**Background**

A metrology service company measures worn and machined surfaces in its customers' workshops. Today the parts travel to its laboratory. It wants a mobile measuring station that it can build and repair itself: a six-axis collaborative arm carrying an optical focus-variation sensor, on a wheeled cabinet with the operator's controls. It will build 50 a year.

**Goals**

- Carry 10 kg at the tool flange, sensor included.
- Reach 1.1 m from the arm's vertical axis, and turn at least 300° each way about it.
- Move each joint at 100°/s or more.
- Return to a taught feature within ±0.2 mm.
- Scan at least 20 mm of height, staying 25 mm clear of the part.
- Let an operator guide the sensor with both hands and make fine moves from there.
- Let a technician replace a joint's brake or electronics on site without taking the arm apart.

**Constraints**

- An emergency stop or power failure must remove torque and lock the arm without relying on firmware. From rest at full stretch, the flange may drop 40 mm at most. A stop button must be in reach from every side.
- Parked footprint: 950 x 1,600 mm at most. Mass: 400 kg at most.
- It must roll, then stand firm, and not tip with 10 kg held out sideways.
- Supply: 230 V, 1,000 W at most.
- Workshop air with oil mist and splashes, 5 to 40 °C; arm to IP54.
- Tool flange to ISO 9409-1-50-4-M6. The arm's foot must also fit existing fixtures: four M8 screws on a 170 mm circle, with two 8 mm dowels 120 mm apart.
- The cabinet houses an arm controller of 475 x 423 x 268 mm and a computer of 430 x 400 x 180 mm.

## Design

**What the arm has to hold**

The brief asks for 1.1 m from the vertical axis. I make the upper arm 612 mm and the forearm 572.3 mm between axes. Stretched level, that puts the first wrist axis 1,184 mm from the vertical axis, before the wrist adds anything.

The worst case is the level arm. At 1.3 m, 10 kg asks 10 x 9.81 x 1.3 = 128 N·m of the shoulder, and the links bring it to an estimated 240. The elbow sees 67 N·m from the payload and about 105 in all. Turning the wrist for the full 1.33 m adds about 3 N·m to both. At the wrists, 10 kg at the flange asks about 15 N·m.

**Six joints from three sizes**

Backlash decides the gear. A planetary gear with 3 arc minutes of play would move the flange 1.1 mm at 1.3 m, against the ±0.2 mm allowed. I take hollow strain wave gears at 101:1 with frameless motors. At 75 % efficiency the motors give:

- base and shoulder: 3.45 x 101 x 0.75 = 261 N·m, rated 260, peak 330
- elbow: 121 N·m, rated 120, peak 150
- wrists: 32 N·m, rated 31, peak 56

The gears' mean limits are 281, 140 and 51 N·m. A crossed roller bearing inside each gear carries the output, so the housing needs no second main bearing.

The base and shoulder turn at 120°/s and the others at 180°/s. Lifting 240 N·m at 120°/s takes 240 x 2.09 / 0.75 = 670 W, or 14 A at 48 V. The supply gives 12 A lasting and 25 A peak, so this holds for the length of a move.

Each joint has an encoder on the motor and an absolute one on the output. One count of the 18-bit output encoder is 0.03 mm at 1.3 m.

**Locking without firmware**

A disc brake would catch at once, but it needs its own magnet round the axle in a joint that is already 176 mm long. I use a spring-driven pin that drops between the arms of a star on the motor shaft. The star's pitch sets how far the arm sinks freely. With four arms the shaft turns 90° at worst, or 0.89° at the joint. Shoulder, elbow and first wrist together then let the flange down about 0.0155 x (1.33 + 0.72 + 0.15) m = 34 mm. Three arms would give 46 mm. At the elbow, five would leave the pin only 2.4 ms to enter at 3,030 rev/min; four leave 3.4 ms, and 3.0 at the wrists.

A rigid star could overload the gear in a fast stop, so a disc spring squeezes it between two bronze washers and it can slip. In the large joints 760 N on a mean radius of 14.75 mm slips at 2 x 0.15 x 760 x 0.01475 x 101 = 340 N·m with friction at 0.15, and at about 793 with 0.35. That lies between the motor's 330 peak and the gear's momentary 841. The band is narrow, so a shim chosen at assembly sets the spring's height.

Two 24 V safety lines run through the arm. One feeds the pin's solenoid, the other closes its return, and both gate the motor drivers. Losing either one takes the torque off and drops the pins. There are stop buttons on all four cabinet corners and on the operator panel.

**Housings, tubes and the ring of screws**

The T-shaped housings are sand cast in A356 aluminium on one core, then milled. At 50 to 150 a year of each size a die casting tool isn't justified, and milling from solid would turn most of the block into chips. Output flanges, axles, shafts and motor cups are round, so they are turned. The joint caps are sintered PA12, since these numbers don't justify moulds either.

Connections must open from outside, because the joints are full. Ten screws sit in keyholes: the link goes on over their heads, twists, and an open spanner tightens them through a narrow groove. In the large size, M6 at 8 N·m gives about 6.7 kN each, and ten hold 66.7 kN x 0.15 x 0.0665 m = 665 N·m against 330. A pin's catch can ask up to 793, so the connections also need a key, whose size has to be worked out. A rubber band covers the groove. At turning seams a PTFE strip lies under it.

The upper tube is drawn 6061-T6, 110 mm across with a 5 mm wall. Stiffness sets this: the payload bends it enough to lower the flange about 0.25 mm, while stress stays under 10 MPa away from the dowel holes. Its ends are bonded and pinned.

**Cables the wrists can't swallow**

Power, bus and safety wires pass through the hollow axles. The sensor's two cables measure 5.5 and 4 mm, and the wrist axle's bore is 9 mm, so they go outside. A 40 mm conduit follows the links. It steps down to a 26 mm hose at the wrists and at the elbow, where only 29.8 mm remains between the folded tubes. The base and shoulder draw their slack from a pan behind the drawer, and the wrists from a loop on the forearm.

**The sensor**

A 10x objective with 48 mm working distance ends 2 mm inside its light diffuser, which leaves 46 mm to the surface in focus. One with 34 mm would leave 32, and only 12 beside a 20 mm step, where 25 are asked. The whole optical stack moves 25 mm on a profile rail. A 1 mm pitch screw drives it with 60 N, against roughly 12 N of weight. A linear scale triggers each camera frame. I set the optics across the flange axis, 137 mm out. In line, the 201 mm stack would push the measured point far beyond the flange.

Two printed handles flank the sensor, each with a thumb joystick. The sensor comes off as a unit and is located by two dowels.

**A cabinet that stays put**

The frame is welded 40 x 40 x 5 steel tube under a 20 mm aluminium top. A bolted aluminium frame would be lighter, but weight low down resists tipping. With the castors' feet swivelled inward, the nearest tipping edge is 270 mm from the middle: 275 x 9.81 x 0.27 = 728 N·m holds it down. The payload at full stretch pulls with about 118 N·m, and the arm adds less than 100. The castors have feet that wind down to take the wheels off the floor.

**Building and repairing it**

The frame is welded, then tapped and fitted out. Each motor shaft gets its bearings, seal carrier and wave generator while loose, then goes into its gear. Housing, motor, brake, encoders and board follow from the cap end. The arm is joined upward from the foot, wired while the caps are off, then closed. The sensor, the conduit and the operator's post follow.

For a repair, the cap, wire bridge, output encoder ring and board come off in that order. Then the heat sink and motor encoder ring lift off to bare the brake. A cone screw returns the output ring to its old angle.

**Check against the brief**

- Payload 10 kg: not shown. The shoulder needs about 243 of its rated 260 N·m on estimated link masses, and a load ahead of the flange adds more. Masses and lever arms have to be worked out. Sensor and handles take about 6 kg of it.
- Reach 1.1 m: met, 1,184 mm to the first wrist axis.
- Base turn 300°: met by the joint, 360° each way, with the arm raised or drawn in to pass the operator's screens. The conduit pays for it. I estimate it bends to a 40 mm radius where 80 is usual, and the wrist hose to 16 where 28 is usual. Both wear in programs that swing far, so they need longer loops that keep the usual radii; life to be tested.
- Speed 100°/s: not shown. 120 and 180°/s are within the supply's peak current for one joint at full load, but whether 48 V turns the loaded motors at 2,020 and 3,030 rev/min has to be worked out.
- Return within ±0.2 mm: to be tested. Heat alone can pass it: 10 K lengthens 1.184 m of aluminium by 0.27 mm. A correction has to be worked out first.
- Scan height: met, 25 mm.
- Clearance of 25 mm: met where the part rises up to 21 mm beside the surface in focus; next to a 20 mm step 48 - 2 - 20 = 26 mm remain. The long working distance may cost resolution: to be tested.
- Hand guiding: missed. Two handles and two joysticks are there; the control behind them is to be tested. But in some wrist poses the handles can meet the forearm, so programs must turn them clear first. A hand could be crushed there, so safety-rated wrist limits must keep room for it, in hand guiding too; the angles have to be worked out.
- On-site repair: met for the pins and the electronics, with the link propped up while its brake is out. The disc brakes must come out at the cap end too.
- Locking and drop: locking to be tested, drop missed. The pins need no firmware and their free travel gives 34 mm, but if the star slips as it is caught, that adds to the drop. With friction at 0.15 only 340 - 240 = 100 N·m stop the shoulder, which slips about 0.89° x 240 / 100 = 2.1°, another 50 mm. Shoulder and elbow need spring-applied disc brakes instead; their torque, closing time, added length and draw on the safety lines have to be worked out. The pin's entry at speed is unproven too.
- Stop buttons: met, five; from the middle of a long side the nearest is about 0.65 m away.
- Footprint: met, 838 mm over the main switch knob and about 1,430 mm long.
- Mass: met, about 310 kg by estimate.
- Rolling, standing and tipping: met, with levelling castors and a factor above three on the estimated mass.
- Supply: 600 W for the controller and 300 W for the computer leave 100 W for losses. Short peaks of 25 A x 48 V = 1,200 W pass the limit: missed. A buffer on the 48 V must feed them, with the controller's mains draw held to 1,000 - 300 = 700 W, and must not keep the safety lines up when the mains fails; its size has to be worked out, then tested.
- IP54, oil mist and 5 to 40 °C: to be tested. The cabinet's open vents and slots still need filters and splash covers.
- Tool flange, foot and housed units: met. M6 on 50 mm; M8 on 170 mm, with dowels 2 x 60 = 120 mm apart; the units' tops, at 538 and 515 mm, clear the drawer at 698.
- Cost: not costed.

The model that follows has none of seven changes yet: the disc brakes, the wrist limits, the buffer, the connections' keys, the longer loops, the correction for heat and the cabinet's filters and covers. All seven hold up its release.

design.py (build123d, millimetres) builds the pieces and their assembly, and ends with product, the parts list, where each made piece names the folder of its shop programs. Its other words: bodies: what moves as one, the first standing still; joins: how the copies of a body hold; joints: a tree, each at 0 in the pose drawn; stops: copies that meet at the end of a range; couples: gears, screws, belts and cables; order: each copy with the way it comes from, and how far; show: about six seconds of the product at work; yearly: how many are made in a year; spec: the ratings, loads, sizes and flows of such a product; drives: what moves each axis; tools: tool points with their payload; harnesses: wires and cables with their ends, holds and runs, cut to length; tolerances: datums, sizes and fits that matter, by piece. Part 1 of 6:

FILE: design.py
"""Measuring cobot: a six-axis 10 kg arm with a focus-variation head, on a wheeled cabinet."""
import math
from collections import defaultdict
from dataclasses import dataclass
from functools import cache

from build123d import *


# ---------------------------------------------------------------- axes and pose
SHOULDER_HEIGHT, UPPER_ARM, FOREARM, FOREARM_STEP, FLANGE_REACH = 127.3, 612, 572.3, 127.8, 92.2
POSE = (178, 58, 52, 110, 90, 0)  # each housing's turn against its output flange
ARM_AT = (140, -385)  # axis 1 on the cabinet's top

# ---------------------------------------------------------------- joints
RATIO = 101
RING_ANGLES = (30, 60, 90, 120, 150, 210, 240, 270, 300, 330)  # ten screws at each connection, five a side
ALIGN_ANGLE, ALIGN_DEPTH = 105, 3.5  # the alignment screw clocks each connection
SPIGOT, SPIGOT_WALL, SOCKET = 7, 4, 9
SLIP, GLUE, PRESS, LEAD_IN = 0.04, 0.06, 0.04, 0.5  # on diameter: pilots, bonded seats, press fits
SPIGOT_PLAY, SHAFT_FIT, SEAT_PLAY = 0.1, 0.01, 0.02  # the turning inner rings sit on k5; the outer rings slide into G6
BAND_STRETCH, SQUEEZE, SEAT_DEPTH = 0.2, 0.5, 1.5  # a band is smaller than its seat, and a thermal pad thicker than its room
REBATE, SLIDE_RING, SLIDE_RING_WRAP = 1.5, 0.5, 358.5  # a land on each side of a seam; the band presses the slide ring on both, and its ends leave it room to grow when warm
BAND, BAND_PROUD, BAND_PLAY = 0.5, 0.4, 0.3  # how far the band lies under the skin and stands over it; its end play
BAND_FREE = 0.97  # a band's bore when it is off its seat, as a share of the seat
MASTER_PIN, MASTER_ANGLES = 3, (22, 112, 202, 292)  # with the cap off, a rod through the web pins the output flange at a known angle, each quarter turn
CAP_WALL, CAP_WELL, CAP_SINK, GASKET_GAP, SEALING_WASHER = 2.2, 7.4, 7, 0.8, 0.5
GASKET, GASKET_FITTED, GASKET_INSET = 3, 2, 0.4  # foam, squeezed by a third when the cap's bosses meet their lands
CAP_ROWS = ((0, 0), (0.4, 0.11), (0.75, 0.28), (0.94, 0.58), (1, 1))  # shares of height and of inset
BEARING_WIDTH, CUP_END, WAVE_SPRING = 7, 8.5, 1.5  # the rear bearing locates the motor shaft; the front one floats on a wave spring
INPUT_SEAL, OUTPUT_SEAL, SEAL_SEAT, GEAR_BRIM = (7, 4), (10, 5), 3, 5  # the lip seals: outside over bore, width; the carrier's seat in the gear's brim
STAR_LIFT, STAR_THICK, STAR_ARMS, STAR_TIP, STAR_UNDERCUT = 2.5, 2.8, 4, 6, 20  # undercut arms meet the pin's side, not its tip, and cannot wedge it out
PIN_D, PIN_STROKE, CIRCLIP, FRICTION_WASHER, FLAT = 4, 3, 1.2, 0.8, 1  # two flats on the shaft drive the friction washers and the encoder ring
SPRING_TOP, CIRCLIP_Z, RING_SCREW_Z, SHAFT_END = STAR_LIFT - FRICTION_WASHER, STAR_LIFT + STAR_THICK + FRICTION_WASHER, 9.4, 11.4
BRAKE_SHIM = 0.3  # chosen from 0.1 to 0.5 at assembly, to bring the disc spring within 0.05 of its fitted height
HUB_WALL, HUB_SEAT_Z, HUB_SCREW_Z, CLOCK_HOLE = 3, 2.5, 5.3, 1.5  # the output encoder's ring stands on a shoulder; its screw's cone enters a hole in the axle
POST_ANGLES, LEAD_ANGLE, BRAKE_ANGLE, BRAKE_PLUG, TOOL_PLUG, BUS_PLUGS = (60, 180, 300), 120, 240, 272, 35, (326, 216)
LEG, LEG_PILOT, SINK_THICK, SINK_BOSS, POST_D, BOARD = 13, 1.5, 2.5, 3, 7, 1.6
LEG_POSITION = 0.04  # the zone that holds each leg of a heat sink plate, and each pilot bore for it
LEG_D = POST_D - 2 * LEG_POSITION  # its play takes up both zones
BRIDGE_Z, BRIDGE_BAR, BRIDGE_SLEEVE = 9.5, 3, (6, 8)  # the wire bridge over the board; its screws bear on metal sleeves
TIE_POST, TIE_ANGLES = (2.5, 5), (330, 150)  # a post's thickness and height; where power and bus are tied over the axle
SOLENOID = (16, 10, 8)
READER = (5, 7)


@dataclass(frozen=True)
class Rear:
    """What sits behind the motor: shaft end, brake, encoders and board."""
    name: str
    bearing: tuple  # bore, outside; sealed on both sides, so the front one keeps the grease from the gap round the axle
    axle: tuple  # bore, outside
    shaft_bore: float
    star: float  # radius over the arms
    posts: float  # radius of the board's screws
    sink: float  # radius of the heat sink plate
    board: float  # radius
    notch: float  # radius at which wires pass the board
    plugs: float  # radius of the plugs
    spring: tuple  # the brake's disc spring: outside, fitted height
    circlip: tuple  # DIN 471: groove, width, lugs, gap
    bridge: float  # radius of the power transistors
    pad: tuple  # their thermal pad

    tail = property(lambda r: r.bearing[0])  # shaft diameter under star and encoder ring
    journal = property(lambda r: r.axle[1] - 1)  # both ends of the axle
    ring_seat = property(lambda r: r.journal - 1)
    motor_track = property(lambda r: r.star - 1.5)
    small_plugs = property(lambda r: r.board - 8)
    land = property(lambda r: r.tail + 5)  # shaft diameter under the seal's lip
    output_track = property(lambda r: r.journal / 2 + 5)


ARM_REAR = Rear("Arm", (25, 37), (13, 18), 19.5, 20, 31, 38, 45, 40, 33, (34, 0.9), (23.9, 3, 4.4, 4.2), 24, (9, 40))
WRIST_REAR = Rear("Wrist", (20, 32), (9, 14), 15, 16, 22, 30, 39, 32, 24.5, (26, 0.55), (19, 2.6, 4, 3.6), 16.5, (7, 24))


@dataclass(frozen=True)
class Size:
    """One size of joint. z is its axis, with the output below and the cap above; the side port lies along +x."""
    name: str
    r: float  # housing
    wall: float
    out: float  # from the port's axis to the output's mating face
    port: float  # from the axis to the port's face
    blend: float
    rim: float  # height of the slanted cap seat on the axis
    slant: float
    top: float
    crown: float  # how far the cap draws in
    cap_screws: tuple  # radius, angles
    flange: tuple  # thickness at the rim and at the hub
    gap: float  # room for the ring screws' heads and washers, and for an open spanner; the band covers it
    ring: tuple  # thread, length, circle, keyhole diameter, twist
    pilot: float  # the port's bore
    gear: tuple  # frame size, outside, length, output face, output bore
    output_screws: tuple  # thread, length, circle, count; with the gear's, class 12.9: their friction holds three times the peak torque
    gear_screws: tuple
    web: tuple  # thickness, bore
    motor: tuple  # outside, stack, over the windings, air gap, rotor bore
    carrier_press: float  # the seal carrier's rim over its seat in the gear: H7/s6, which stays tight in the cold
    rear: Rear
    clutch: tuple  # the disc spring's thickness, free height and force, on the flat of its curve; at friction 0.15 to 0.35 the star slips above the peak torque and below the gear's momentary limit
    torque: tuple  # rated: the motor's lasting torque at 75 % efficiency, within the gear's mean limit; peak: the controller's limit
    limits: tuple  # N m: the motor's lasting torque, the gear's mean and momentary limits
    leads: tuple  # wire size, pitch, amps at the rated torque
    grams: tuple  # gear case, gear output, wave generator, stator, rotor

    mouth = property(lambda j: j.flange[0] + j.gap - j.out)
    gear_face = property(lambda j: j.flange[1] - j.out)
    gear_back = property(lambda j: j.gear_face + j.gear[2])
    web_top = property(lambda j: j.gear_back + j.web[0])
    cup_flange = property(lambda j: j.web_top + j.gear_screws[0] + 1)
    cup_r = property(lambda j: j.cap_screws[0] - 5)  # the motor cup's flange passes between the cap's lands
    pitch_r = property(lambda j: round(j.gear[0] * 1.27))
    cam = property(lambda j: (j.gear_face + 2 * j.output_screws[0] + 3, j.gear_face + 2 * j.output_screws[0] + 3 + j.gear[0] // 2))
    stack = property(lambda j: j.gear_back + 1 + (j.motor[2] - j.motor[1]) / 2)
    winding_top = property(lambda j: j.gear_back + 1 + j.motor[2])
    rear_bearing = property(lambda j: j.winding_top + 1.5)
    deck = property(lambda j: j.rear_bearing + CUP_END)
    board = property(lambda j: j.deck + LEG + SINK_THICK + SINK_BOSS)
    axle_end = property(lambda j: j.board + BOARD + 7.5)
    ring_depth = property(lambda j: j.ring[1] - j.flange[0] + 1.5)


LARGE = Size("Large", r=74.5, wall=5, out=89, port=87, blend=11, rim=56.5, slant=17, top=87, crown=12, cap_screws=(65, (30, 90, 150, 210, 270, 330)),
             flange=(5, 9), gap=6.2, ring=(6, 16, 133, 12, 9), pilot=120, gear=(32, 115, 52, 94, 46), output_screws=(6, 20, 76, 12), gear_screws=(6, 25, 102, 12),
             web=(8, 90), motor=(85, 33, 43, 63, 51), carrier_press=0.09, rear=ARM_REAR, clutch=(0.7, 1.83, 760), torque=(260, 330), limits=(3.45, 281, 841),
             leads=("AWG16", 3, 14.5), grams=(1420, 980, 420, 665, 262))
MIDDLE = Size("Elbow", r=59, wall=4.5, out=66, port=68, blend=8, rim=45.5, slant=17, top=71, crown=10, cap_screws=(51, (60, 180, 300)),
              flange=(3, 7), gap=4, ring=(4, 12, 105, 8.5, 9), pilot=92, gear=(25, 90, 37, 75, 44), output_screws=(5, 16, 60, 12), gear_screws=(4, 20, 82.5, 12),
              web=(6, 74), motor=(70, 23, 31, 51, 40), carrier_press=0.08, rear=ARM_REAR, clutch=(0.55, 1.53, 345), torque=(120, 150), limits=(1.6, 140, 369),
              leads=("AWG18", 2.5, 10.5), grams=(580, 450, 180, 349, 139))
SMALL = Size("Wrist", r=45, wall=4, out=61.5, port=54.2, blend=8, rim=30, slant=23, top=56, crown=7, cap_screws=(37.5, (60, 180, 300)),
             flange=(3, 6), gap=3.2, ring=(3, 10, 79, 6.8, 12), pilot=68, gear=(17, 66, 27, 52, 36), output_screws=(4, 12, 44, 10), gear_screws=(3, 16, 59, 12),
             web=(5, 53), motor=(50, 14, 22, 35, 26), carrier_press=0.06, rear=WRIST_REAR, clutch=(0.4, 1.07, 170), torque=(31, 56), limits=(0.42, 51, 143),
             leads=("AWG22", 1.8, 4.3), grams=(275, 140, 55, 113, 49))
SIZES = (LARGE, LARGE, MIDDLE, SMALL, SMALL, SMALL)

# ---------------------------------------------------------------- foot, tubes, tool flange
FOOT_HEIGHT, FOOT_R, FOOT_CIRCLE, LUG_HEIGHT, LUG_R = SHOULDER_HEIGHT - LARGE.out, 74, 170, 20, 10
LUG_ANGLES, FOOT_PIN_R, INLET_Z = (45, 135, 225, 315), 60, 18
FOOT_PIN, FOOT_PIN_DEPTH, FOOT_PIN_SLOT = 8, 10, 10  # one dowel locates the foot; the other, in a slot, clocks it
HOOD, HOOD_FACE, HOOD_END = 27, 32, 90  # the arm cable's connector: across; from its seat to the hood, and to the gland's end
BEND = FOREARM_STEP - MIDDLE.out  # radius of the elbow bend
UPPER_TUBE, FORE_TUBE, TUBE_COLLAR = 110, 86, 2
TUBE_WALL, TUBE_BORE, TUBE_LAP = {UPPER_TUBE: 5, FORE_TUBE: 3}, {UPPER_TUBE: 101, FORE_TUBE: 81}, 40  # each end is faced and bored for its plug
BOND_LINE, PLUG_WALL, PLUG_ROOT, THROAT = 0.1, 4, 1.2, 8  # the root's radius; the bore has narrowed this far before it
TUBE_PIN, TUBE_PIN_AT, TUBE_PINS = 4, 20, {UPPER_TUBE: 8, FORE_TUBE: 6}  # a flush dowel clocks each bonded end: size, from the tube's end, lengths
WIRE_SADDLE = (12, 10, 7.5)  # holds the wires at each end of a tube: length, between its bars, height
PIN_FLOAT = 1  # each way, in the plug's slot, so that the tube butts on its shoulder
TUBE_ENDS = {"Shoulder tube end": (LARGE, UPPER_TUBE, 18), "Elbow tube end": (MIDDLE, UPPER_TUBE, 2),  # joint size, tube, length of the flare
             "Forearm root end": (MIDDLE, FORE_TUBE, 12), "Wrist tube end": (SMALL, FORE_TUBE, 2)}
TOOL_LENGTH, TOOL_ROOM, TOOL_SOCKET_Z = FLANGE_REACH - SMALL.out, 17, -12
TOOL_SOCKET_PITCH = 1  # M8 x 1, IEC 61076-2-104
TOOL_FLAT = (3, 14)  # round the socket: depth and width
TOOL_SPIGOT, TOOL_RECESS, TOOL_CIRCLE, TOOL_STEP = 63, 31.5, 50, 6  # ISO 9409-1-50-4-M6

# ---------------------------------------------------------------- head: z forward from the tool flange, y up
ADAPTER_D, ADAPTER, BRACKET, FRAME = 88, 56, 12, 14
FRAME_BACK = ADAPTER + BRACKET
FRAME_FRONT = FRAME_BACK + FRAME
HEAD_HALF, HEAD_TOP, HEAD_BOTTOM, COVER_WALL, COVER_BACK, COVER_FALL = 68, 138, -59, 2.5, 72, 4.5
OPTIC_AXIS, NOSE = 137, 14  # from the flange; the round nose's centre ahead of that
MAST_HALF, MAST_TOP, MAST_SCREWS = 24, 218, (191, 207)
COVER_SCREWS = (-41, 15, 71, 127)
HANDLE_Z, HANDLE_BAR, HANDLE_IN, HANDLE_OUT, HANDLE_TOP, HANDLE_BOTTOM = 56, 22, 67, 132, 82, -60
HANDLE_BOW, HANDLE_SPINE, HANDLE_OPENING = (150, 18), 8, (39, 12, 8)  # the grip's radius and the height of its crown; the bar on the bracket; the opening's top and corners
JOYSTICK_BOSS, JOYSTICK_FACE, JOYSTICK_LEAD = 42, 72, 52
JOYSTICK_AT, JOYSTICK_TILT, HANDLE_WIRE_X, HEAD_SOCKET = (93, 63), 15, 50, (52, 116)
PLUG_WAY = 14  # a joystick's plug passes frame and bracket, so the sensor comes off whole
ADAPTER_CIRCLE, HEAD_PIN, HEAD_PIN_DEPTH = 76, 5, 8  # two dowels locate bracket and frame on the adapter
HEAD_PIN_SLOT = 7  # the second dowel only clocks them
RAIL, RAIL_HOLES, RAIL_DATUM = (42, 9.5), (23, 40), (35, 5.5)  # the MGW15 rail and its holes; it is set against two dowels: where, how deep
FOCUS, GUIDE_HEIGHT, CARRIAGE, SLIDE_HALF, LENS_D = 25, 16, (60, 55), 14, 30
SLIDE_BACK = FRAME_FRONT + GUIDE_HEIGHT - OPTIC_AXIS
SCREW_AT, MOTOR_SEAT, MOUNT_THICK = (-28, 45), 50, 10  # the focus screw beside the optical axis
HEAD_BOARD, HEAD_BOARD_AT, HEAD_BOARD_LIFT = (68, 76), (-7, 92), 6
HEAD_PLUGS = {"J1": (-29.5, 22, -90), "J2": (29.5, 18, 90), "J3": (-29.5, -6, -90), "J4": (-16, -33.5, 0), "J5": (29.5, 2, 90), "J6": (-29.5, -21.5, -90),
              "J7": (29.5, -14, 90)}
SHROUD_Z, LIGHT_Z, LIGHT_END, LIGHT_D, LIGHT_SCREWS, LIGHT_PLUG, LASER_PLUG = -78, -92, -121, 78, 21.5, (0, -30.5), (0, 30.5)
OBJECTIVE, OBJECTIVE_WAY = (32.2, 34, 47), 35  # 95 mm parfocal M26 type: barrel, grip ring, length; the bores round it
OBJECTIVE_SEAT = LIGHT_END + 2 + OBJECTIVE[2]
DIFFUSER_WALL, DIFFUSER_TOP = 2.5, SHROUD_Z - 5
LASER, LASER_Z, LASER_PORT = (6, 14), -50, (19, 30)  # it shines through the objective, by the lens tube's beam splitter; its port's floor and mouth
CONDUIT, SLEEVE, MAST_PLATE = 40, 26, 8
SHELL_WALL, SHELL_RIB, SHELL_EARS = 6, (0.8, 1.2), (3, 9)  # split clamps: ribs that enter the corrugations or squeeze the hose; the ears of cap and saddle
MAST_GRIP, REDUCER_GRIP = [(SLEEVE, -7, 7)], [(CONDUIT, -14, 2), (SLEEVE, 2, 18)]  # across, from, to
MAST_BELL = (24, 70, 10, 140)  # the bend that it gives the hose, how far it flares, its wall, how far it goes round
UPPER_CLAMPS, FORE_CLAMPS, CLIP_TURNS = (220, 436), (200, 400), (-15, 35, 155, 35)  # along each link; how far each clip is turned on its saddle
SADDLE, SADDLE_NUT, SADDLE_HALF, CLIP_STAND, CLIP_FOOT, STRAP = 12, 4, 20, 30, 6, (12, 0.8)
SLOT_FLOOR, SLOT_EDGE, SLOT_PLAY = 2, 10, 0.5  # each strap runs through a slot in its holder and presses its floor on the tube: thickness, radius at its mouths, play
HOSE_EYE, HOSE_EYE_AT, HOSE_EYE_TURN = (40, 28), (77, -14, 12), -72  # the wrist hose slides through it: bore and rim; from the last clamp

# ---------------------------------------------------------------- cabinet
TOP_Z, TOP_THICK, TOP_HALF, TOP_CORNER = 900, 20, (400, 710), 100  # height above the floor
BODY_HALF, BODY_CORNER, SHEET, SEAM = (390, 700), 95, 2, 420
FLOOR_Z, FLOOR_THICK, TUBE, TUBE_GAUGE = 110, 5, 40, 5
DECK_Z, RAIL_Z = FLOOR_Z + FLOOR_THICK, TOP_Z - TOP_THICK - TUBE / 2
RAIL_X, RAIL_Y, END_POST_X, END_POST_Y = BODY_HALF[0] - SHEET - TUBE / 2, BODY_HALF[1] - SHEET - TUBE / 2, 255, 570
CROSS_RAILS, PANEL_SCREW_Z, END_SCREW_Z = (-535, -250, 400), (170, 530, 665, 828), (170, 710)
SLOT_Y, SLOT, SLOT_FRAME, SLOT_SINK, SLOT_SCREW_X = 585, (440, 46), (520, 76), 4, 238
RISER, RISER_THICK, RISER_SCREWS = 220, 25, 186
DRAWER_Y, DRAWER_Z, DRAWER, DRAWER_FRONT, DRAWER_OUT, DRAWER_TRAVEL = 80, 743, (596, 118), 10, 18, 350
TRAY, RUNNER, RUNNER_SHIM = (460, 560, 90), (450, 12.7, 45), 2  # one slide lies on shims, peeled to take up what the welding leaves
PULL = (120, 28)
DOOR_Y, DOOR_Z, HINGE_Z = (-382, 397), (135, 645), (220, 598)
BUMPER, BUMPER_AT = (20, 10), (585, 340)  # the open door stops here, so that it cannot lever its hinges
SWITCH_PLATE_AT, SWITCH_PLATE = (-312, 741), (152, 130)
SWITCHES = {"Main switch": (-24, 0), "Mode switch": (51, 16), "Reset button": (51, -38)}
CONTROL_HOLE, PUSH, MODE_TURN, QUARTER = 22.3, 4, 60, 90  # IEC 60947-5-1 panel hole; a button's stroke; the knobs' turns
KEYWAY, LOCK_FLATS, SWITCH_SCREWS = (3.2, 24.1), 20.2, 48  # against turning: that standard's keyway, the lock's double-D hole, the main switch's four screws
STOP_Z, LAMPS = 800, {"Green lamp": 752, "Yellow lamp": 712, "Red lamp": 672}
CASTOR_AT, CASTOR_HOLES, WHEEL, WHEEL_AT, LEVEL_X, LEVEL_LIFT = (300, 540), 70, (63, 30), (30, 0, 34), -30, 10
GROMMET_AT, GROMMET_HOLE = (345, 822), 20
GUIDE_EYE, GUIDE_AT, GUIDE_TILT, GUIDE_SCREWS = (54, 12), (10, -14, 33), 35, (-18, 36)  # the conduit slides through it, under the front slot
PAN_X, PAN_Y, PAN_Z, PAN_WALL, PAN_MOUTH = (90, RAIL_X - TUBE / 2), (-520, 140), 748, 54, 150  # the conduit's reserve lies in it, behind the drawer
PAN_CLIP = (PAN_X[1] - 36, PAN_Y[0] + 30)
VENTS, VENT, VENT_Y = 12, (8, 120), 480  # air comes in through the floor and leaves by the top's slots
STRIP, STRIP_AT, GLAND_AT = (45, 250, 45), (-60, -250), (-200, -330)
CORD, CORD_CLIPS = 7.1, (-80, 135, 350)  # the sheathed mains cord, and its P-clips under the floor
P_CLIP_D = 7  # diameter of the cable, pipe or hose that it holds
P_CLIP_W = 12  # width of the steel band
P_CLIP_T = 0.8  # thickness of the band
P_CLIP_LINER = 1.5  # thickness of the rubber under the band
P_CLIP_BEND = 1.5  # inner radius of the upper leg's bend
P_CLIP_HOLE = 5.3  # screw hole
P_CLIP_HX = 12.0  # from the bundle's axis to the screw
P_CLIP_END = 18.0  # from the bundle's axis to the legs' end
P_CLIP_RUN = 4.36  # straight rubber on the lower leg
P_CLIP_ARC = 278  # how far the rubber goes round the loop
P_CLIP_WIDE = 14.4  # width over the rubber
STUD_LENGTH, STUD_FLANGE, STUD_FOOT = 16, 1, 11  # M5 earthing stud for drawn-arc welding: height, flange thickness and diameter
STUDS = {"Drawer side panel": (-340, 818), "Plain side panel": (-15, 175), "Door": (355, 280), "End panel": (-70, 175), "Runner carrier": (-290, 75)}  # for earth leads
FLOOR_STUDS = {"mains": (-150, -420, 90), "strip": (-130, -195, -90), "Plain side panel": (335, 155, -90), "Front panel": (70, -645, 180),
               "Back panel": (-70, 645, 0), "Door": (-310, 340, 180)}  # x, y, the way the lead leaves
POST_Y, POST_TOP, POST_FOOT = 660, 1420, (100, 250, 20)
PANEL, PANEL_AT, PANEL_YAW, PANEL_TILT = (350, 326, 34), (-163, 545, 1400), -55, 8
KEY_TRAY, KEY_AT, KEY_TILT, KEY_SHEET, KEY_LIP, KEY_CORNER = (200, 310), (-228, 545, 1021), 20, 4, 19, 8
KEY_BRACKET_AT, KEY_BRACKET_TAB, KEY_BRACKET_ENDS = (-285, 652), 26, ((6, 32), (-22, 22))  # its tabs: length, and the edges of the lower and the upper one
SCREEN, SCREEN_AT, SCREEN_TILT = (430, 275, 12), (-347, 133, 937), 15
CONTROLLER, CONTROLLER_AT, COMPUTER, COMPUTER_AT = (268, 475, 423), (170, -130), (430, 180, 400), (60, 290)

# ---------------------------------------------------------------- standard parts; screws in metal take thread locker, but for those that earth
PITCH = {2.5: 0.45, 3: 0.5, 4: 0.7, 5: 0.8, 6: 1, 8: 1.25, 12: 1, 20: 1.5, 22: 1}
CAP_HEADS = {2.5: (4.5, 2), 3: (5.5, 2.5), 4: (7, 3), 5: (8.5, 4), 6: (10, 5), 8: (13, 6)}  # ISO 4762: head, key
BUTTON_HEADS = {3: (5.7, 1.65, 2), 4: (7.6, 2.2, 2.5), 5: (9.5, 2.75, 3)}  # ISO 7380: head, height, key
HEX_HEADS = {3: (5.5, 2), 4: (7, 2.8), 6: (10, 4)}  # ISO 4017: across flats, height
CAPTIVE_WASHERS = {3: (6, 0.5), 4: (8, 0.5), 6: (11, 1.6)}  # ISO 7092: outside, thickness; tightened to 1.3, 3 and 8 N m, they press 150 MPa on a keyhole's rim
NUTS = {4: (7, 3.2), 5: (8, 4.7), 8: (13, 6.8)}  # ISO 4032: across flats, height
SHIM_RINGS = {20: 28, 25: 35}  # DIN 988: outside
TOOTHED = 0.6  # DIN 6798 A; its teeth bite through the coat
CLEARANCE = {2.5: 2.9, 3: 3.4, 4: 4.5, 5: 5.5, 6: 6.6, 8: 9}
LENGTHS = (16, 20, 25, 30, 35, 40, 45, 50)

UP, DOWN = (Align.CENTER, Align.CENTER, Align.MIN), (Align.CENTER, Align.CENTER, Align.MAX)
X, Y, Z = Vector(1, 0, 0), Vector(0, 1, 0), Vector(0, 0, 1)


# ================================================================ features
def polar(r, angle, z=0):
    return Vector(r * math.cos(math.radians(angle)), r * math.sin(math.radians(angle)), z)


def circle_of(d, count, z=0, start=0):
    return [polar(d / 2, start + 360 * k / count, z) for k in range(count)]


def corners(x, y, z=0, about=(0, 0)):
    return [Vector(about[0] + a * x, about[1] + b * y, z) for a, b in ((1, 1), (-1, 1), (-1, -1), (1, -1))]


def facing(at, z, x=None):
    return Location(Plane(origin=at, z_dir=z, x_dir=x))


def point(frame, *at):
    return (frame * Pos(Vector(*at))).position


def way(frame, *along):
    return point(frame, *along) - frame.position


def broken(points):
    """An outline in which each corner (a, b, c) has a chamfer c."""
    out = []
    for before, here, after in zip(points[-1:] + points[:-1], points, points[1:] + points[:1]):
        if len(here) == 2:
            out.append(here)
            continue
        for other in (before, after):
            share = here[2] / math.dist(here[:2], other[:2])
            out.append((here[0] + (other[0] - here[0]) * share, here[1] + (other[1] - here[1]) * share))
    return out


def outline(points, plane=Plane.XY, radius=0):
    points = broken(list(points))
    if sum(a[0] * b[1] - a[1] * b[0] for a, b in zip(points, points[1:] + points[:1])) < 0:
        points.reverse()
    with BuildSketch(plane) as sketch:
        Polygon(*points, align=None)
        if radius:
            fillet(sketch.vertices(), radius)
    return sketch.sketch


def turn(profile, mode=Mode.ADD):
    """Revolves (radius, z) about z."""
    revolve(outline(profile, Plane.XZ), Axis.Z, mode=mode)


def block(x0, x1, y0, y1, z0, z1, mode=Mode.ADD):
    with Locations(((x0 + x1) / 2, (y0 + y1) / 2, (z0 + z1) / 2)):
        Box(abs(x1 - x0), abs(y1 - y0), abs(z1 - z0), mode=mode)


def rod(d, z0, z1, frame=Location(), mode=Mode.ADD):
    with Locations(frame * Pos(0, 0, (z0 + z1) / 2)):
        Cylinder(d / 2, abs(z1 - z0), mode=mode)


@dataclass
class Bore:
    """A hole from `at` along `into`. kind: drill, ream, tap (through), blind (tapped to depth) or flat (a counterbore)."""
    at: Vector
    into: Vector
    d: float
    depth: float
    kind: str = "drill"
    sink: float = 0
    fine: float = 0  # a thread's pitch, if not the usual one

    pitch = property(lambda h: h.fine or PITCH[h.d])
    core_depth = property(lambda h: h.depth + 2.5 * h.pitch)
    seat = property(lambda h: facing(h.at, -h.into))
    floor = property(lambda h: facing(h.at + h.into * h.depth, -h.into))


def bores(places, into, *size, **more):
    return [Bore(Vector(at), into, *size, **more) for at in places]


def drill(holes):
    alike = defaultdict(list)
    for h in holes:
        alike[h.d, h.depth, h.kind, h.sink].append(h)
    for (d, depth, kind, sink), some in alike.items():
        with Locations(*[h.seat for h in some]):
            Cylinder(d / 2, depth, align=DOWN, mode=Mode.SUBTRACT)
            if kind == "blind":
                Cylinder((d - PITCH[d]) / 2, some[0].core_depth, align=DOWN, mode=Mode.SUBTRACT)
            if sink:
                Cone(0, sink / 2, sink / 2, align=DOWN, mode=Mode.SUBTRACT)


@cache
def plain_ring(bore, outside, z0, z1):
    with BuildPart() as ring:
        turn([(bore / 2, z0), (outside / 2, z0), (outside / 2, z1), (bore / 2, z1)])
    return ring.part


# ================================================================ standard parts
def shank(d, length):
    return [(0, -length), (d / 2, -length, 0.1 * d)]


def key_socket(flats, top, depth):
    with BuildSketch(Plane.XY.offset(top)) as hexagon:
        RegularPolygon(flats / 2, 6, major_radius=False)
    extrude(hexagon.sketch, -depth, mode=Mode.SUBTRACT)


def make_cap_screw(d, length):
    head, key = CAP_HEADS[d]
    with BuildPart() as screw:
        turn([*shank(d, length), (d / 2, 0), (head / 2, 0), (head / 2, d, 0.1 * d), (0, d)])
        key_socket(key, d, 0.55 * d)
    return screw.part


def make_button_screw(d, length):
    head, height, key = BUTTON_HEADS[d]
    with BuildPart() as screw:
        turn([*shank(d, length), (d / 2, 0), (head / 2, 0), (head / 2, 0.15 * height), (0.42 * head, 0.6 * height), (0.24 * head, height), (0, height)])
        key_socket(key, height, 0.7 * height)
    return screw.part


def make_sunk_screw(d, length):
    with BuildPart() as screw:
        turn([*shank(d, length), (d / 2, -0.62 * d), (1.12 * d, 0), (0, 0)])
        key_socket(0.6 * d, 0, 0.4 * d)
    return screw.part


def make_hexagon_screw(d, length):
    """With its captive washer, whose underside is z = 0."""
    (flats, height), (washer, thick) = HEX_HEADS[d], CAPTIVE_WASHERS[d]
    with BuildPart() as screw:
        turn([*shank(d, length - thick), (d / 2, 0), (washer / 2, 0), (washer / 2, thick), (0, thick)])
        with BuildSketch(Plane.XY.offset(thick)):
            RegularPolygon(flats / 2, 6, major_radius=False)
        extrude(amount=height)
    return screw.part


def make_set_screw(d, length):
    with BuildPart() as screw:
        turn([*shank(d, length), (d / 2, 0), (0, 0)])
        key_socket(d / 2, 0, d / 2)
    return screw.part


def make_cone_screw(d, length):
    with BuildPart() as screw:
        turn([(0, -length), (d / 2, -length, 0.4 * d), (d / 2, 0), (0, 0)])
        key_socket(d / 2, 0, d / 2)
    return screw.part


def make_nut(d):
    flats, height = NUTS[d]
    with BuildPart() as nut:
        with BuildSketch():
            RegularPolygon(flats / 2, 6, major_radius=False)
            Circle(d / 2, mode=Mode.SUBTRACT)
        extrude(amount=height)
    return nut.part


def make_dowel(d, length):
    with BuildPart() as pin:
        turn([(0, 0), (d / 2, 0, LEAD_IN), (d / 2, length, LEAD_IN), (0, length)])
    return pin.part


def ball_track(r):
    """The deep groove through which a bearing takes thrust; the balls are drawn as a ridge on the outer ring"""
    middle = BEARING_WIDTH / 2
    return [(r, middle - 1.4), (r - 0.6, middle - 0.8), (r - 0.6, middle + 0.8), (r, middle + 1.4)]


def make_bearing_inner(rear):
    bore, outer = rear.bearing[0] / 2, rear.bearing[0] / 2 + 1.9
    with BuildPart() as ring:
        turn([(bore, 0), (outer, 0), *ball_track(outer), (outer, BEARING_WIDTH), (bore, BEARING_WIDTH)])
    return ring.part


def make_bearing_outer(rear):
    inner, outer = rear.bearing[0] / 2 + 2, rear.bearing[1] / 2
    with BuildPart() as ring:
        turn([(inner, 0.3), (outer - 2, 0.3), (outer - 2, 0), (outer, 0, 0.3), (outer, BEARING_WIDTH, 0.3), (outer - 2, BEARING_WIDTH),
              (outer - 2, BEARING_WIDTH - 0.3), (inner, BEARING_WIDTH - 0.3), *ball_track(inner)[::-1]])
    return ring.part


# ================================================================ connections: z = 0 is the mating face, the port lies below
def port_face(distance):
    return facing((distance, 0, 0), X, Z)


def port_holes(j, face=Location(), outside=None):
    """Ten tapped holes in a port's face, and the alignment screw's through its rim."""
    outside = outside or j.r + 1
    ring = bores([point(face, polar(j.ring[2] / 2, a)) for a in RING_ANGLES], way(face, -Z), j.ring[0], j.ring_depth, "blind")
    return ring + [Bore(point(face, polar(outside, ALIGN_ANGLE, -ALIGN_DEPTH)), way(face, polar(-1, ALIGN_ANGLE)), 3, outside - j.pilot / 2 + 0.5, "tap")]


def port_socket(j):
    with BuildPart() as socket:
        turn([(0, -SOCKET), (j.pilot / 2, -SOCKET), (j.pilot / 2, -LEAD_IN), (j.pilot / 2 + 2 * LEAD_IN, LEAD_IN), (0, LEAD_IN)])
    return socket.part


def spigot_profile(j, land):
    """land: the radius on which the seam is sealed."""
    r, rim = (j.pilot - SPIGOT_PLAY) / 2, j.flange[0]
    return [(j.pilot / 2 - SPIGOT_WALL, -SPIGOT, LEAD_IN), (r, -SPIGOT, LEAD_IN), (r, 0), (j.r, 0, 0.3), (j.r, rim - REBATE), (land, rim - REBATE), (land, rim)]


def align_hole(j):
    return [Bore(polar(j.pilot / 2, ALIGN_ANGLE, -ALIGN_DEPTH), polar(-1, ALIGN_ANGLE), 3.1, SPIGOT_WALL + 0.5)]


def keyholes(j):
    """The heads pass the wide ends; a twist brings the screws to the narrow ones."""
    thread, _, circle, wide, twist = j.ring
    with BuildSketch() as holes:
        for angle in RING_ANGLES:
            narrow, open_end = polar(circle / 2, angle), polar(circle / 2, angle + twist)
            with Locations((narrow + open_end) / 2):
                SlotCenterToCenter((open_end - narrow).length, CLEARANCE[thread], rotation=angle + twist / 2 + 90)
            with Locations(open_end):
                Circle(wide / 2)
    return holes.sketch


def band_width(j):
    return j.gap + 2 * REBATE - BAND_PLAY


def band_seat(j):
    return Pos(0, 0, j.flange[0] - REBATE + BAND_PLAY)


def make_slide_ring(j):
    """A butted strip that bridges the turning seam, from the housing's land to the flange's; it comes off for a spanner to reach the ring screws."""
    outer, height = j.r - BAND, band_width(j)
    with BuildPart() as ring:
        revolve(outline([(outer - SLIDE_RING, 0), (outer, 0), (outer, height), (outer - SLIDE_RING, height)], Plane.XZ), Axis.Z, SLIDE_RING_WRAP)
    return ring.part


def band_free_bore(j):
    return round(BAND_FREE * 2 * (j.r - BAND), 1)


def make_band(j):
    # as it sits, stretched on between two shoulders
    return plain_ring(2 * (j.r - BAND) - BAND_STRETCH, 2 * (j.r + BAND_PROUD), 0, band_width(j))


# ================================================================ housing and cap
def cap_seat(j, lift=0):
    return Pos(0, 0, j.rim) * Rot(0, -j.slant, 0) * Pos(0, 0, lift)


def cap_fixings(j):
    """Each cap screw's land in the housing, and its length."""
    fixings = []
    for angle in j.cap_screws[1]:
        at = polar(j.cap_screws[0], angle)
        below = j.rim + (at.X - 4) * math.tan(math.radians(j.slant)) - 0.3
        length = next(n for n in LENGTHS if j.top - CAP_SINK - n + 5 < below)
        fixings.append((at + Z * (j.top - CAP_SINK - length + 5), length))
    return fixings


def rim_length(j):
    return math.ceil(j.ring_depth + 2.5 * PITCH[j.ring[0]] + 3)


@cache
def housing_skin(j):
    """Barrel and side port with the blend between them, longer than the housing at all three ends."""
    with BuildPart() as skin:
        Cylinder(j.r, 4 * j.r, rotation=(0, 0, 180))
        with Locations(facing((0, 0, 0), X, Z)):
            Cone(j.r - 2, j.r + 2, 2 * j.port, align=UP)
        fillet([e for e in skin.edges() if e.geom_type not in (GeomType.LINE, GeomType.CIRCLE)], j.blend)
    return skin.part


def housing_room(j):
    """The cored hollow, before the web's seats and bore are milled."""
    inner = j.r - j.wall
    with BuildPart() as room:
        Cylinder(inner, 4 * j.r, rotation=(0, 0, 180))
        add(plain_ring(j.web[1] - 2 * SEAT_DEPTH, 2 * j.r, j.gear_back - SEAT_DEPTH, j.web_top + SEAT_DEPTH), mode=Mode.SUBTRACT)
        fillet([e for e in room.edges().filter_by(GeomType.CIRCLE) if e.radius > inner - 1 and abs(e.center().Z) < j.r], 2)
        rod(2 * inner - 4, -j.port, -rim_length(j), port_face(j.port))
        rod(j.pilot - 4, -j.port / 2, j.r, port_face(j.port))
        with BuildSketch(Plane.XY.offset(j.gear_back - SEAT_DEPTH)):
            with Locations((j.port - rim_length(j) + 3, 0)):
                Rectangle(3 * j.r, 3 * j.r, align=(Align.MAX, Align.CENTER))
            Circle(j.web[1] / 2 - SEAT_DEPTH, mode=Mode.SUBTRACT)
        extrude(amount=j.web[0] + 2 * SEAT_DEPTH, mode=Mode.SUBTRACT)
        for (land, _), angle in zip(cap_fixings(j), j.cap_screws[1]):
            with BuildSketch(Plane.XY.offset(land.Z - 11)):
                with Locations(polar(j.cap_screws[0] + 10, angle)):
                    SlotCenterToCenter(20, 8.4, rotation=angle)
            extrude(amount=22, mode=Mode.SUBTRACT)
    return room.part


def web_holes(j):
    thread, _, circle, count = j.gear_screws
    return bores(circle_of(circle, count, j.gear_back, 180 / count), Z, CLEARANCE[thread], j.web[0])


def master_holes(j, angles, z, depth):
    return bores([polar(j.r - j.wall - 4, a, z) for a in angles], Z, MASTER_PIN, depth, "ream")


def web_master_hole(j):
    return master_holes(j, [BRAKE_ANGLE], j.gear_back - SEAT_DEPTH, j.web[0] + 2 * SEAT_DEPTH + 1)


def land_holes(j):
    lands = [land for land, _ in cap_fixings(j)]
    return bores([land + Z * 16 for land in lands], -Z, 9, 16, "flat") + bores(lands, -Z, 3, 6.5, "blind")


def make_housing(j):
    with BuildPart() as housing:
        add(housing_skin(j))
        split(bisect_by=Plane(cap_seat(j)), keep=Keep.BOTTOM)
        split(bisect_by=Plane.YZ.offset(j.port), keep=Keep.BOTTOM)
        split(bisect_by=Plane.XY.offset(j.mouth), keep=Keep.TOP)
        add(housing_room(j), mode=Mode.SUBTRACT)
        gear, cup, bore, low, high = j.gear[1] / 2 + 0.5, j.cup_r + 0.5, j.web[1] / 2, j.gear_back, j.web_top
        turn([(0, low - 2), (gear, low - 2), (gear, low), (bore, low, LEAD_IN), (bore, high, LEAD_IN), (cup, high), (cup, high + 2), (0, high + 2)], Mode.SUBTRACT)
        add(plain_ring(2 * (j.r - BAND - SLIDE_RING), 4 * j.r, j.mouth - 1, j.mouth + REBATE), mode=Mode.SUBTRACT)
        add(port_face(j.port) * port_socket(j), mode=Mode.SUBTRACT)
        drill(web_holes(j) + web_master_hole(j) + land_holes(j) + port_holes(j, port_face(j.port)))
    return housing.part


def cap_dome(j, wall=0):
    """Sections that tilt from the slanted seat up to the level top."""
    start = j.rim + (GASKET_GAP + (-1 if wall else 1)) / math.cos(math.radians(j.slant))
    with BuildPart() as dome:
        for rise, inset in CAP_ROWS:
            tilt = math.atan((1 - rise) * math.tan(math.radians(j.slant)))
            r = j.r - wall - inset * j.crown
            with BuildSketch(Pos(0.35 * inset * j.crown, 0, start + rise * (j.top - wall - start)) * Rot(0, -math.degrees(tilt), 0)):
                Ellipse(r / math.cos(tilt), r, rotation=180)
        loft()
    return dome.part


def seat_ring(j, outer, inner=0, frame=Location()):
    with BuildSketch(frame) as ring:
        Ellipse(outer / math.cos(math.radians(j.slant)), outer)
        if inner:
            Ellipse(inner / math.cos(math.radians(j.slant)), inner, mode=Mode.SUBTRACT)
    return ring.sketch


def make_cap(j):
    lands = [land for land, _ in cap_fixings(j)]
    seats = [(land.X, land.Y, j.top - CAP_SINK) for land in lands]
    with BuildPart() as room:
        add(cap_dome(j, CAP_WALL))
        with Locations(*seats):
            rod(10.2, -2, CAP_SINK, mode=Mode.SUBTRACT)
    with BuildPart() as cap:
        add(cap_dome(j))
        extrude(seat_ring(j, j.r + 0.7, frame=cap_seat(j, GASKET_GAP)), 2.4)  # lip
        add(room.part, mode=Mode.SUBTRACT)
        extrude(seat_ring(j, j.r - GASKET_INSET, frame=cap_seat(j)), GASKET_FITTED, mode=Mode.SUBTRACT)
        for land in lands:
            rod(6.6, land.Z, j.top - CAP_SINK - 1, Pos(land.X, land.Y))
        with Locations(*seats):
            rod(CAP_WELL, 0, CAP_SINK + 2, mode=Mode.SUBTRACT)
            rod(CLEARANCE[3], -LENGTHS[-1], 1, mode=Mode.SUBTRACT)
        if j is SMALL:  # the well on the deep side opens outward
            block(-j.r, -j.cap_screws[0], -CAP_WELL / 2, CAP_WELL / 2, j.top - CAP_SINK, j.top, Mode.SUBTRACT)
    return cap.part


def make_cap_gasket(j):
    with BuildPart() as gasket:
        extrude(seat_ring(j, j.r - GASKET_INSET, j.r - j.wall + GASKET_INSET), GASKET)
    return gasket.part


# ================================================================ output side of a joint
def output_flange_profile(j):
    rim, hub = j.flange
    seat, nose, end = (j.rear.bearing[1] + SEAT_PLAY) / 2, (j.gear[4] - SLIP) / 2, hub + WAVE_SPRING + BEARING_WIDTH
    return [(j.rear.journal / 2, 0, LEAD_IN), (j.pilot / 2 - SPIGOT_WALL, 0), *spigot_profile(j, j.r - BAND - SLIDE_RING),
            (j.gear[1] / 2, rim), (j.gear[1] / 2, hub, LEAD_IN), (nose, hub), (nose, end, LEAD_IN), (seat, end, LEAD_IN), (seat, hub), (j.rear.journal / 2, hub)]


def output_flange_holes(j):
    thread, _, circle, count = j.output_screws
    return bores(circle_of(circle, count), Z, CLEARANCE[thread], j.flange[1]) + [Bore(polar(circle / 2, 180 / count), Z, 3, j.flange[1], "ream")]


def make_output_flange(j):
    with BuildPart() as flange:
        turn(output_flange_profile(j))
        extrude(keyholes(j), j.flange[0], mode=Mode.SUBTRACT)
        drill(output_flange_holes(j) + master_holes(j, MASTER_ANGLES, 0, j.flange[0]) + align_hole(j))
    return flange.part


def axle_profile(j, stock=0):
    """stock: what turning leaves on the encoder ring's seat, for grinding."""
    (bore, outside), journal, step = j.rear.axle, (j.rear.journal - GLUE) / 2, j.deck + LEG - 2
    seat, shoulder = (j.rear.ring_seat - SHAFT_FIT) / 2 + stock, j.board + BOARD + HUB_SEAT_Z
    return [(bore / 2, -j.out, 0.3), (journal, -j.out, 0.3), (journal, j.gear_face), (outside / 2, j.gear_face), (outside / 2, step),
            (journal, step), (journal, shoulder), (seat, shoulder), (seat, j.axle_end, 0.3 + stock), (bore / 2, j.axle_end, 0.3)]


def clock_hole(j):
    return bores([(-j.rear.ring_seat / 2, 0, j.board + BOARD + HUB_SCREW_Z)], X, CLOCK_HOLE, 2)


def make_hollow_axle(j):
    with BuildPart() as axle:
        turn(axle_profile(j))
        drill(clock_hole(j))
    return axle.part


def make_wire_bush(rear):
    """Lines each mouth of the hollow axle, so that the wires never touch its edge; z = 0 is the axle's end."""
    r, rim = (rear.axle[0] + PRESS) / 2, rear.ring_seat / 2 - 0.2
    with BuildPart() as bush:
        turn([(r - 0.8, -5, 0.2), (r, -5, 0.3), (r, 0), (rim, 0), (rim, 0.8), (r - 0.8, 0.8, 0.6)])
    return bush.part


def gear_case_threads(j):
    thread, length, circle, count = j.gear_screws
    return bores(circle_of(circle, count, j.gear_back, 180 / count), -Z, thread, length - (j.cup_flange - j.gear_back) + 2)


def gear_output_threads(j):
    thread, length, circle, count = j.output_screws
    return bores(circle_of(circle, count, j.gear_face), Z, thread, length - j.flange[1] + 1.5)


def make_gear_case(j):
    """Outer ring of the crossed roller bearing, with the hat-shaped flexspline."""
    outer, race, pilot, back = j.gear[1] / 2, j.gear[3] / 2 + 0.1, (j.web[1] - SLIP) / 2, j.gear_back
    seal, front = (j.gear[3] + OUTPUT_SEAL[0]) / 2, j.gear_face + 1
    with BuildPart() as case:
        turn([(race, front + OUTPUT_SEAL[1]), (seal, front + OUTPUT_SEAL[1]), (seal, front, LEAD_IN), (outer, front, LEAD_IN), (outer, back, LEAD_IN), (pilot, back),
              (pilot, back + 2, LEAD_IN), (j.motor[0] / 2, back + 2, LEAD_IN), (j.motor[0] / 2, back - SEAL_SEAT), (j.pitch_r - 1, back - SEAL_SEAT),
              (j.pitch_r - 1, j.cam[0]), (j.pitch_r, j.cam[0]), (j.pitch_r, back - GEAR_BRIM), (race, back - GEAR_BRIM)])
        drill(gear_case_threads(j))
    return case.part


def make_gear_output(j):
    """Inner ring of the crossed roller bearing, with the circular spline and a pin that clocks the flange."""
    back = j.gear_back - GEAR_BRIM - 0.3
    with BuildPart() as output:
        turn([(j.gear[4] / 2, j.gear_face, LEAD_IN), (j.gear[3] / 2, j.gear_face, LEAD_IN), (j.gear[3] / 2, back), (j.pitch_r + 0.3, back),
              (j.pitch_r + 0.3, j.cam[0] - 1), (j.gear[4] / 2, j.cam[0] - 1)])
        drill(gear_output_threads(j))
        rod(3 - SLIP, j.gear_face - 4, j.gear_face, Pos(output_flange_holes(j)[-1].at))
    return output.part


def make_wave_generator(j):
    # an oval cam in a thin ball bearing, drawn as one round ring
    return plain_ring(j.rear.bearing[0] + 3, 2 * j.pitch_r - 2.4, *j.cam)


def lip_seal(shaft, size):
    """Its lip points toward the grease; z = 0 is its back."""
    lip, outer, low = shaft / 2 - 0.3, (shaft + size[0]) / 2 + 0.1, -size[1]
    with BuildPart() as seal:
        turn([(lip + 1.3, 0), (lip, low + 1), (lip + 0.8, low + 0.4), (lip + 2, -1.2), (outer - 1.2, -1.2), (outer - 1.2, low), (outer, low), (outer, 0, 0.3)])
    return seal.part


def make_output_seal(j):
    """Sits in the crossed roller bearing's outer ring and runs on its ground inner ring."""
    return lip_seal(j.gear[3], OUTPUT_SEAL)


def seal_carrier_profile(j):
    """Shuts the gear's grease in on the motor's side; z = 0 is the gear's back."""
    rim, seat, low = (j.motor[0] + j.carrier_press) / 2, (j.rear.land + INPUT_SEAL[0]) / 2, -1 - INPUT_SEAL[1]
    return [(seat, low, LEAD_IN), (seat + 3, low, 0.3), (seat + 3, -SEAL_SEAT), (rim, -SEAL_SEAT, 0.3), (rim, 0, 0.3), (j.rear.land / 2 + 1, 0), (j.rear.land / 2 + 1, -1), (seat, -1)]


def make_seal_carrier(j):
    with BuildPart() as carrier:
        turn(seal_carrier_profile(j))
    return carrier.part


def make_input_seal(rear):
    return lip_seal(rear.land, INPUT_SEAL)

# ================================================================ motor
def shaft_profile(j, stock=0):
    """stock: what turning leaves on the three pressed seats and the seal's land, for grinding."""
    bore, rotor, tail, step = j.rear.shaft_bore / 2, (j.motor[4] - GLUE) / 2, (j.rear.tail - GLUE) / 2, j.rear.tail / 2 + 1.5
    seat, cam, groove, collar = (j.rear.tail + SHAFT_FIT) / 2 + stock, step + PRESS / 2 + stock, j.rear.circlip[0] / 2, j.motor[4] / 2 + 1.5
    front, back, clip, end = j.gear_face + WAVE_SPRING, j.rear_bearing + BEARING_WIDTH, j.deck + CIRCLIP_Z - 0.1, j.deck + SHAFT_END
    shoulder, magnets, land = front + BEARING_WIDTH, j.stack + j.motor[1] + 2, j.rear.land / 2 + stock
    return [(bore, front, 0.3), (seat, front, LEAD_IN + stock), (seat, shoulder), (cam, shoulder, 0.3 + stock), (cam, j.cam[1]), (land, j.cam[1], 0.6),
            (land, j.stack - 4), (collar, j.stack - 4), (collar, j.stack - 2), (rotor, j.stack - 2), (rotor, magnets, LEAD_IN),
            (step, magnets), (step, j.rear_bearing), (seat, j.rear_bearing), (seat, back), (tail, back + 1),
            (tail, clip), (groove, clip), (groove, clip + CIRCLIP + 0.1), (tail, clip + CIRCLIP + 0.1), (tail, end, 0.3), (bore, end, 0.3)]


def shaft_flats(j):
    """Half the width across them, and where they begin."""
    return j.rear.tail / 2 - FLAT, j.deck + SPRING_TOP - 0.3


def make_motor_shaft(j):
    half, start = shaft_flats(j)
    with BuildPart() as shaft:
        turn(shaft_profile(j))
        for side in (1, -1):
            block(side * half, side * j.rear.tail, -half, half, start, j.deck + SHAFT_END, Mode.SUBTRACT)
    return shaft.part


def make_bearing_spring(rear):
    # bears on the outer ring alone; its waves are drawn as the room that they fill
    return plain_ring(rear.bearing[1] - 5, rear.bearing[1] - 0.3, 0, WAVE_SPRING)


def make_stator(j):
    outer, inner, low, high = j.motor[0] / 2 - GLUE / 2, j.motor[3] / 2, j.stack, j.stack + j.motor[1]
    with BuildPart() as stator:
        turn([(inner, low), (inner + 1.3, low), (inner + 1.3, j.gear_back + 1, 1), (outer - 1.6, j.gear_back + 1, 1), (outer - 1.6, low), (outer, low), (outer, high, 0.4),
              (outer - 1.6, high), (outer - 1.6, j.winding_top, 1), (inner + 1.3, j.winding_top, 1), (inner + 1.3, high), (inner, high)])
    return stator.part


def make_rotor(j):
    return plain_ring(j.motor[4], j.motor[3] - 1.2, j.stack - 2, j.stack + j.motor[1] + 2)


def motor_cup_profile(j):
    seat, wall, bearing, low, flange = j.motor[0] / 2, (j.web[1] - SLIP) / 2, (j.rear.bearing[1] + SEAT_PLAY) / 2, j.web_top - 2.5, j.cup_r
    shoulder, lip = j.stack + j.motor[1], j.rear_bearing + BEARING_WIDTH
    return [(seat, low, 0.3), (wall, low, 0.3), (wall, j.web_top), (flange, j.web_top, 0.3), (flange, j.cup_flange), (wall, j.cup_flange), (wall, j.deck, LEAD_IN),
            (bearing - 1.8, j.deck), (bearing - 1.8, lip), (bearing, lip), (bearing, j.rear_bearing, LEAD_IN), (seat - 1, j.rear_bearing), (seat - 1, shoulder), (seat, shoulder)]


def lead_radius(j):
    return (j.motor[0] + j.motor[3]) / 4 - 0.75


def solenoid_place(rear):
    return Rot(0, 0, BRAKE_ANGLE) * Pos(rear.star + 2.5, 0, 0)


def solenoid_holes():
    return bores([(3, side * 8.5, 1.5) for side in (1, -1)], -Z, CLEARANCE[3], 1.5)


def leg_pilots(j):
    return bores([polar(j.rear.posts, a, j.deck) for a in POST_ANGLES], -Z, POST_D, LEG_PILOT, "flat")


def leg_tolerances(rear, deck, across):
    """Three legs go into three pilot bores at once."""
    return {"general": "ISO 2768-mK", "features": [{"at": polar(rear.posts, a, deck - LEG_PILOT / 2), "d": across, "position": LEG_POSITION} for a in POST_ANGLES]}


def motor_cup_holes(j):
    thread, _, circle, count = j.gear_screws
    brake = [point(Pos(0, 0, j.deck) * solenoid_place(j.rear), h.at.X, h.at.Y, 0) for h in solenoid_holes()]
    return (bores(circle_of(circle, count, j.web_top, 180 / count), Z, CLEARANCE[thread], j.cup_flange - j.web_top)
            + bores([polar(j.rear.posts, a, j.deck) for a in POST_ANGLES], -Z, 3, CUP_END, "tap") + bores(brake, -Z, 3, 5.5, "blind")
            + bores([polar(lead_radius(j), LEAD_ANGLE, j.deck)], -Z, 6.5 if j is SMALL else 8, CUP_END))


def make_motor_cup(j):
    with BuildPart() as cup:
        turn(motor_cup_profile(j))
        drill(motor_cup_holes(j) + leg_pilots(j))
    return cup.part


# ================================================================ brake, encoders, board: z = 0 is the motor cup's end
def make_brake_star(rear):
    length = PIN_STROKE + 1
    with BuildPart() as star:
        with BuildSketch() as blank:
            Circle(rear.star - PIN_STROKE)
            with PolarLocations(rear.star - length / 2, STAR_ARMS, start_angle=BRAKE_ANGLE + 180 / STAR_ARMS):
                Trapezoid(STAR_TIP, length, 90 - STAR_UNDERCUT, rotation=90)
            fillet(blank.vertices(), 0.5)
            Circle(rear.tail / 2, mode=Mode.SUBTRACT)
        extrude(amount=STAR_THICK)
    return star.part


def make_friction_washer(rear):
    """One on each face of the star. They turn with the shaft, so that nothing rubs on the spring or the circlip."""
    with BuildPart() as washer:
        with BuildSketch():
            Circle(rear.star - PIN_STROKE)
            with BuildSketch(mode=Mode.SUBTRACT):
                Circle(rear.tail / 2 + 0.1)
                Rectangle(rear.tail - 2 * FLAT + 0.1, 2 * rear.tail, mode=Mode.INTERSECT)
        extrude(amount=FRICTION_WASHER)
    return washer.part


def make_brake_spacer(rear):
    """Stands on the rear bearing's inner ring, and carries the shim and the disc spring."""
    return plain_ring(rear.tail + 0.1, rear.tail + 4, BEARING_WIDTH - CUP_END, SPRING_TOP - rear.spring[1] - BRAKE_SHIM)


def make_brake_shim(rear):
    top = SPRING_TOP - rear.spring[1]
    return plain_ring(rear.tail, SHIM_RINGS[rear.tail], top - BRAKE_SHIM, top)


def make_brake_spring(j):
    """As fitted. It squeezes the star between its friction washers, so that a sudden stop slips."""
    inner, outer, low, thick = j.rear.tail / 2 + 0.2, j.rear.spring[0] / 2, SPRING_TOP - j.rear.spring[1], j.clutch[0]
    with BuildPart() as spring:
        turn([(inner, low), (inner + 0.4, low), (outer, SPRING_TOP - thick), (outer, SPRING_TOP), (outer - 0.4, SPRING_TOP), (inner, low + thick)])
    return spring.part


def make_circlip(rear):
    groove, width, lug, gap = rear.circlip
    inner, across = groove / 2, gap / 2 + 2
    down = math.sqrt((inner + lug - 2) ** 2 - across ** 2)
    with BuildPart() as ring:
        with BuildSketch():
            with Locations((0, 0.2 * width)):
                Circle(inner + 0.8 * width)
            with Locations((-across, -0.6 * inner), (across, -0.6 * inner)):
                Rectangle(4, inner + lug, align=(Align.CENTER, Align.MAX))
            Circle(inner + lug, mode=Mode.INTERSECT)
            Circle(inner, mode=Mode.SUBTRACT)
            Rectangle(gap, inner + 2 * lug, align=(Align.CENTER, Align.MAX), mode=Mode.SUBTRACT)
            with Locations((-across, -down), (across, -down)):  # for the pliers
                Circle(1, mode=Mode.SUBTRACT)
        extrude(amount=CIRCLIP)
    return ring.part


def make_brake_solenoid():
    length, width, height = SOLENOID
    along = facing((0, 0, height / 2), X)
    with BuildPart() as solenoid:
        block(0, length, -width / 2, width / 2, 0, height)
        block(0, 6.5, -11.5, 11.5, 0, 1.5)
        rod(PIN_D + 0.1, 0, length, along, Mode.SUBTRACT)
        rod(PIN_D + 1.6, 3, 11 + PIN_STROKE, along, Mode.SUBTRACT)
        drill(solenoid_holes())
    return solenoid.part


def make_brake_pin():
    """The solenoid's plunger, drawn in as it is under power; its spring drives it between the star's arms."""
    along = facing((0, 0, SOLENOID[2] / 2), X)
    with BuildPart() as pin:
        rod(PIN_D, -2, 3 + PIN_STROKE, along)
        rod(PIN_D + 1.5, 3 + PIN_STROKE, 11 + PIN_STROKE, along)
    return pin.part


def ring_thread(rear):
    return bores([(-rear.tail / 2 - HUB_WALL, 0, RING_SCREW_Z)], X, 2.5, HUB_WALL + 0.3)


def make_motor_encoder_ring(rear):
    """A disc on a hub. Its lip seats on the shaft's end, which squares it and sets the reader's gap; a set screw on a flat holds it."""
    r, lip = rear.tail / 2, rear.shaft_bore / 2 + 0.3
    with BuildPart() as ring:
        turn([(r, CIRCLIP_Z + CIRCLIP + 0.3, 0.3), (r + HUB_WALL, CIRCLIP_Z + CIRCLIP + 0.3), (r + HUB_WALL, LEG - 2), (rear.star + 0.5, LEG - 2), (rear.star + 0.5, LEG - 1),
              (lip, LEG - 1), (lip, SHAFT_END), (r, SHAFT_END)])
        drill(ring_thread(rear))
    return ring.part


def hub_thread(rear):
    return bores([(-rear.journal / 2 - HUB_WALL, 0, HUB_SCREW_Z)], X, 2.5, HUB_WALL + 0.8)


def make_output_encoder_ring(rear):
    """The axle's shoulder sets its reading gap, the ground seat centres it, and its screw clocks it; it comes off to free the board, and goes back as it was."""
    r, seat = rear.journal / 2, rear.ring_seat / 2
    with BuildPart() as ring:
        turn([(seat, HUB_SEAT_Z, 0.2), (r + 7, HUB_SEAT_Z), (r + 7, 3.7), (r + HUB_WALL, 3.7), (r + HUB_WALL, 8, LEAD_IN), (seat, 8)])
        drill(hub_thread(rear))
    return ring.part


def make_encoder_reader(height):
    with BuildPart() as reader:
        Box(*READER, height, align=UP)
    return reader.part


def heat_sink_holes(rear):
    return (bores([polar(rear.posts, a, -LEG_PILOT) for a in POST_ANGLES], Z, CLEARANCE[3], LEG_PILOT + LEG + SINK_THICK + SINK_BOSS)
            + bores([(0, 0, LEG)], Z, rear.journal + 2, SINK_THICK + 0.5, "ream") + bores([(rear.motor_track, 0, LEG)], Z, 10, SINK_THICK))


def make_heat_sink_plate(rear):
    """Its legs stand in the motor cup's pilot bores, which centre the axle's bush."""
    with BuildPart() as plate:
        rod(2 * rear.sink, LEG, LEG + SINK_THICK)
        with Locations(*[polar(rear.posts, a) for a in POST_ANGLES]):
            rod(LEG_D, -LEG_PILOT, LEG + SINK_THICK + SINK_BOSS)
        drill(heat_sink_holes(rear))
    return plate.part


def make_axle_bush(rear):
    """Pressing closes its bore to the journal's nominal size. Its flange lies trapped under the board."""
    r, top = (rear.journal + PRESS) / 2, LEG + SINK_THICK
    with BuildPart() as bush:
        turn([(r, LEG, 0.3), (r + 1, LEG, 0.3), (r + 1, top), (r + 2.5, top), (r + 2.5, top + SINK_BOSS - 0.5), (r, top + SINK_BOSS - 0.5)])
    return bush.part


def tie_posts(rear):
    """The feet of the wire bridge's posts: two over the axle, and one in the board's notch at the side port. Wires lie against their y faces."""
    top = BRIDGE_Z + BRIDGE_BAR
    return [Rot(0, 0, a + 90) * Pos(0, -(rear.axle[0] + TIE_POST[0]) / 2, top) for a in TIE_ANGLES] + [Pos(rear.notch + 4, 0, top)]
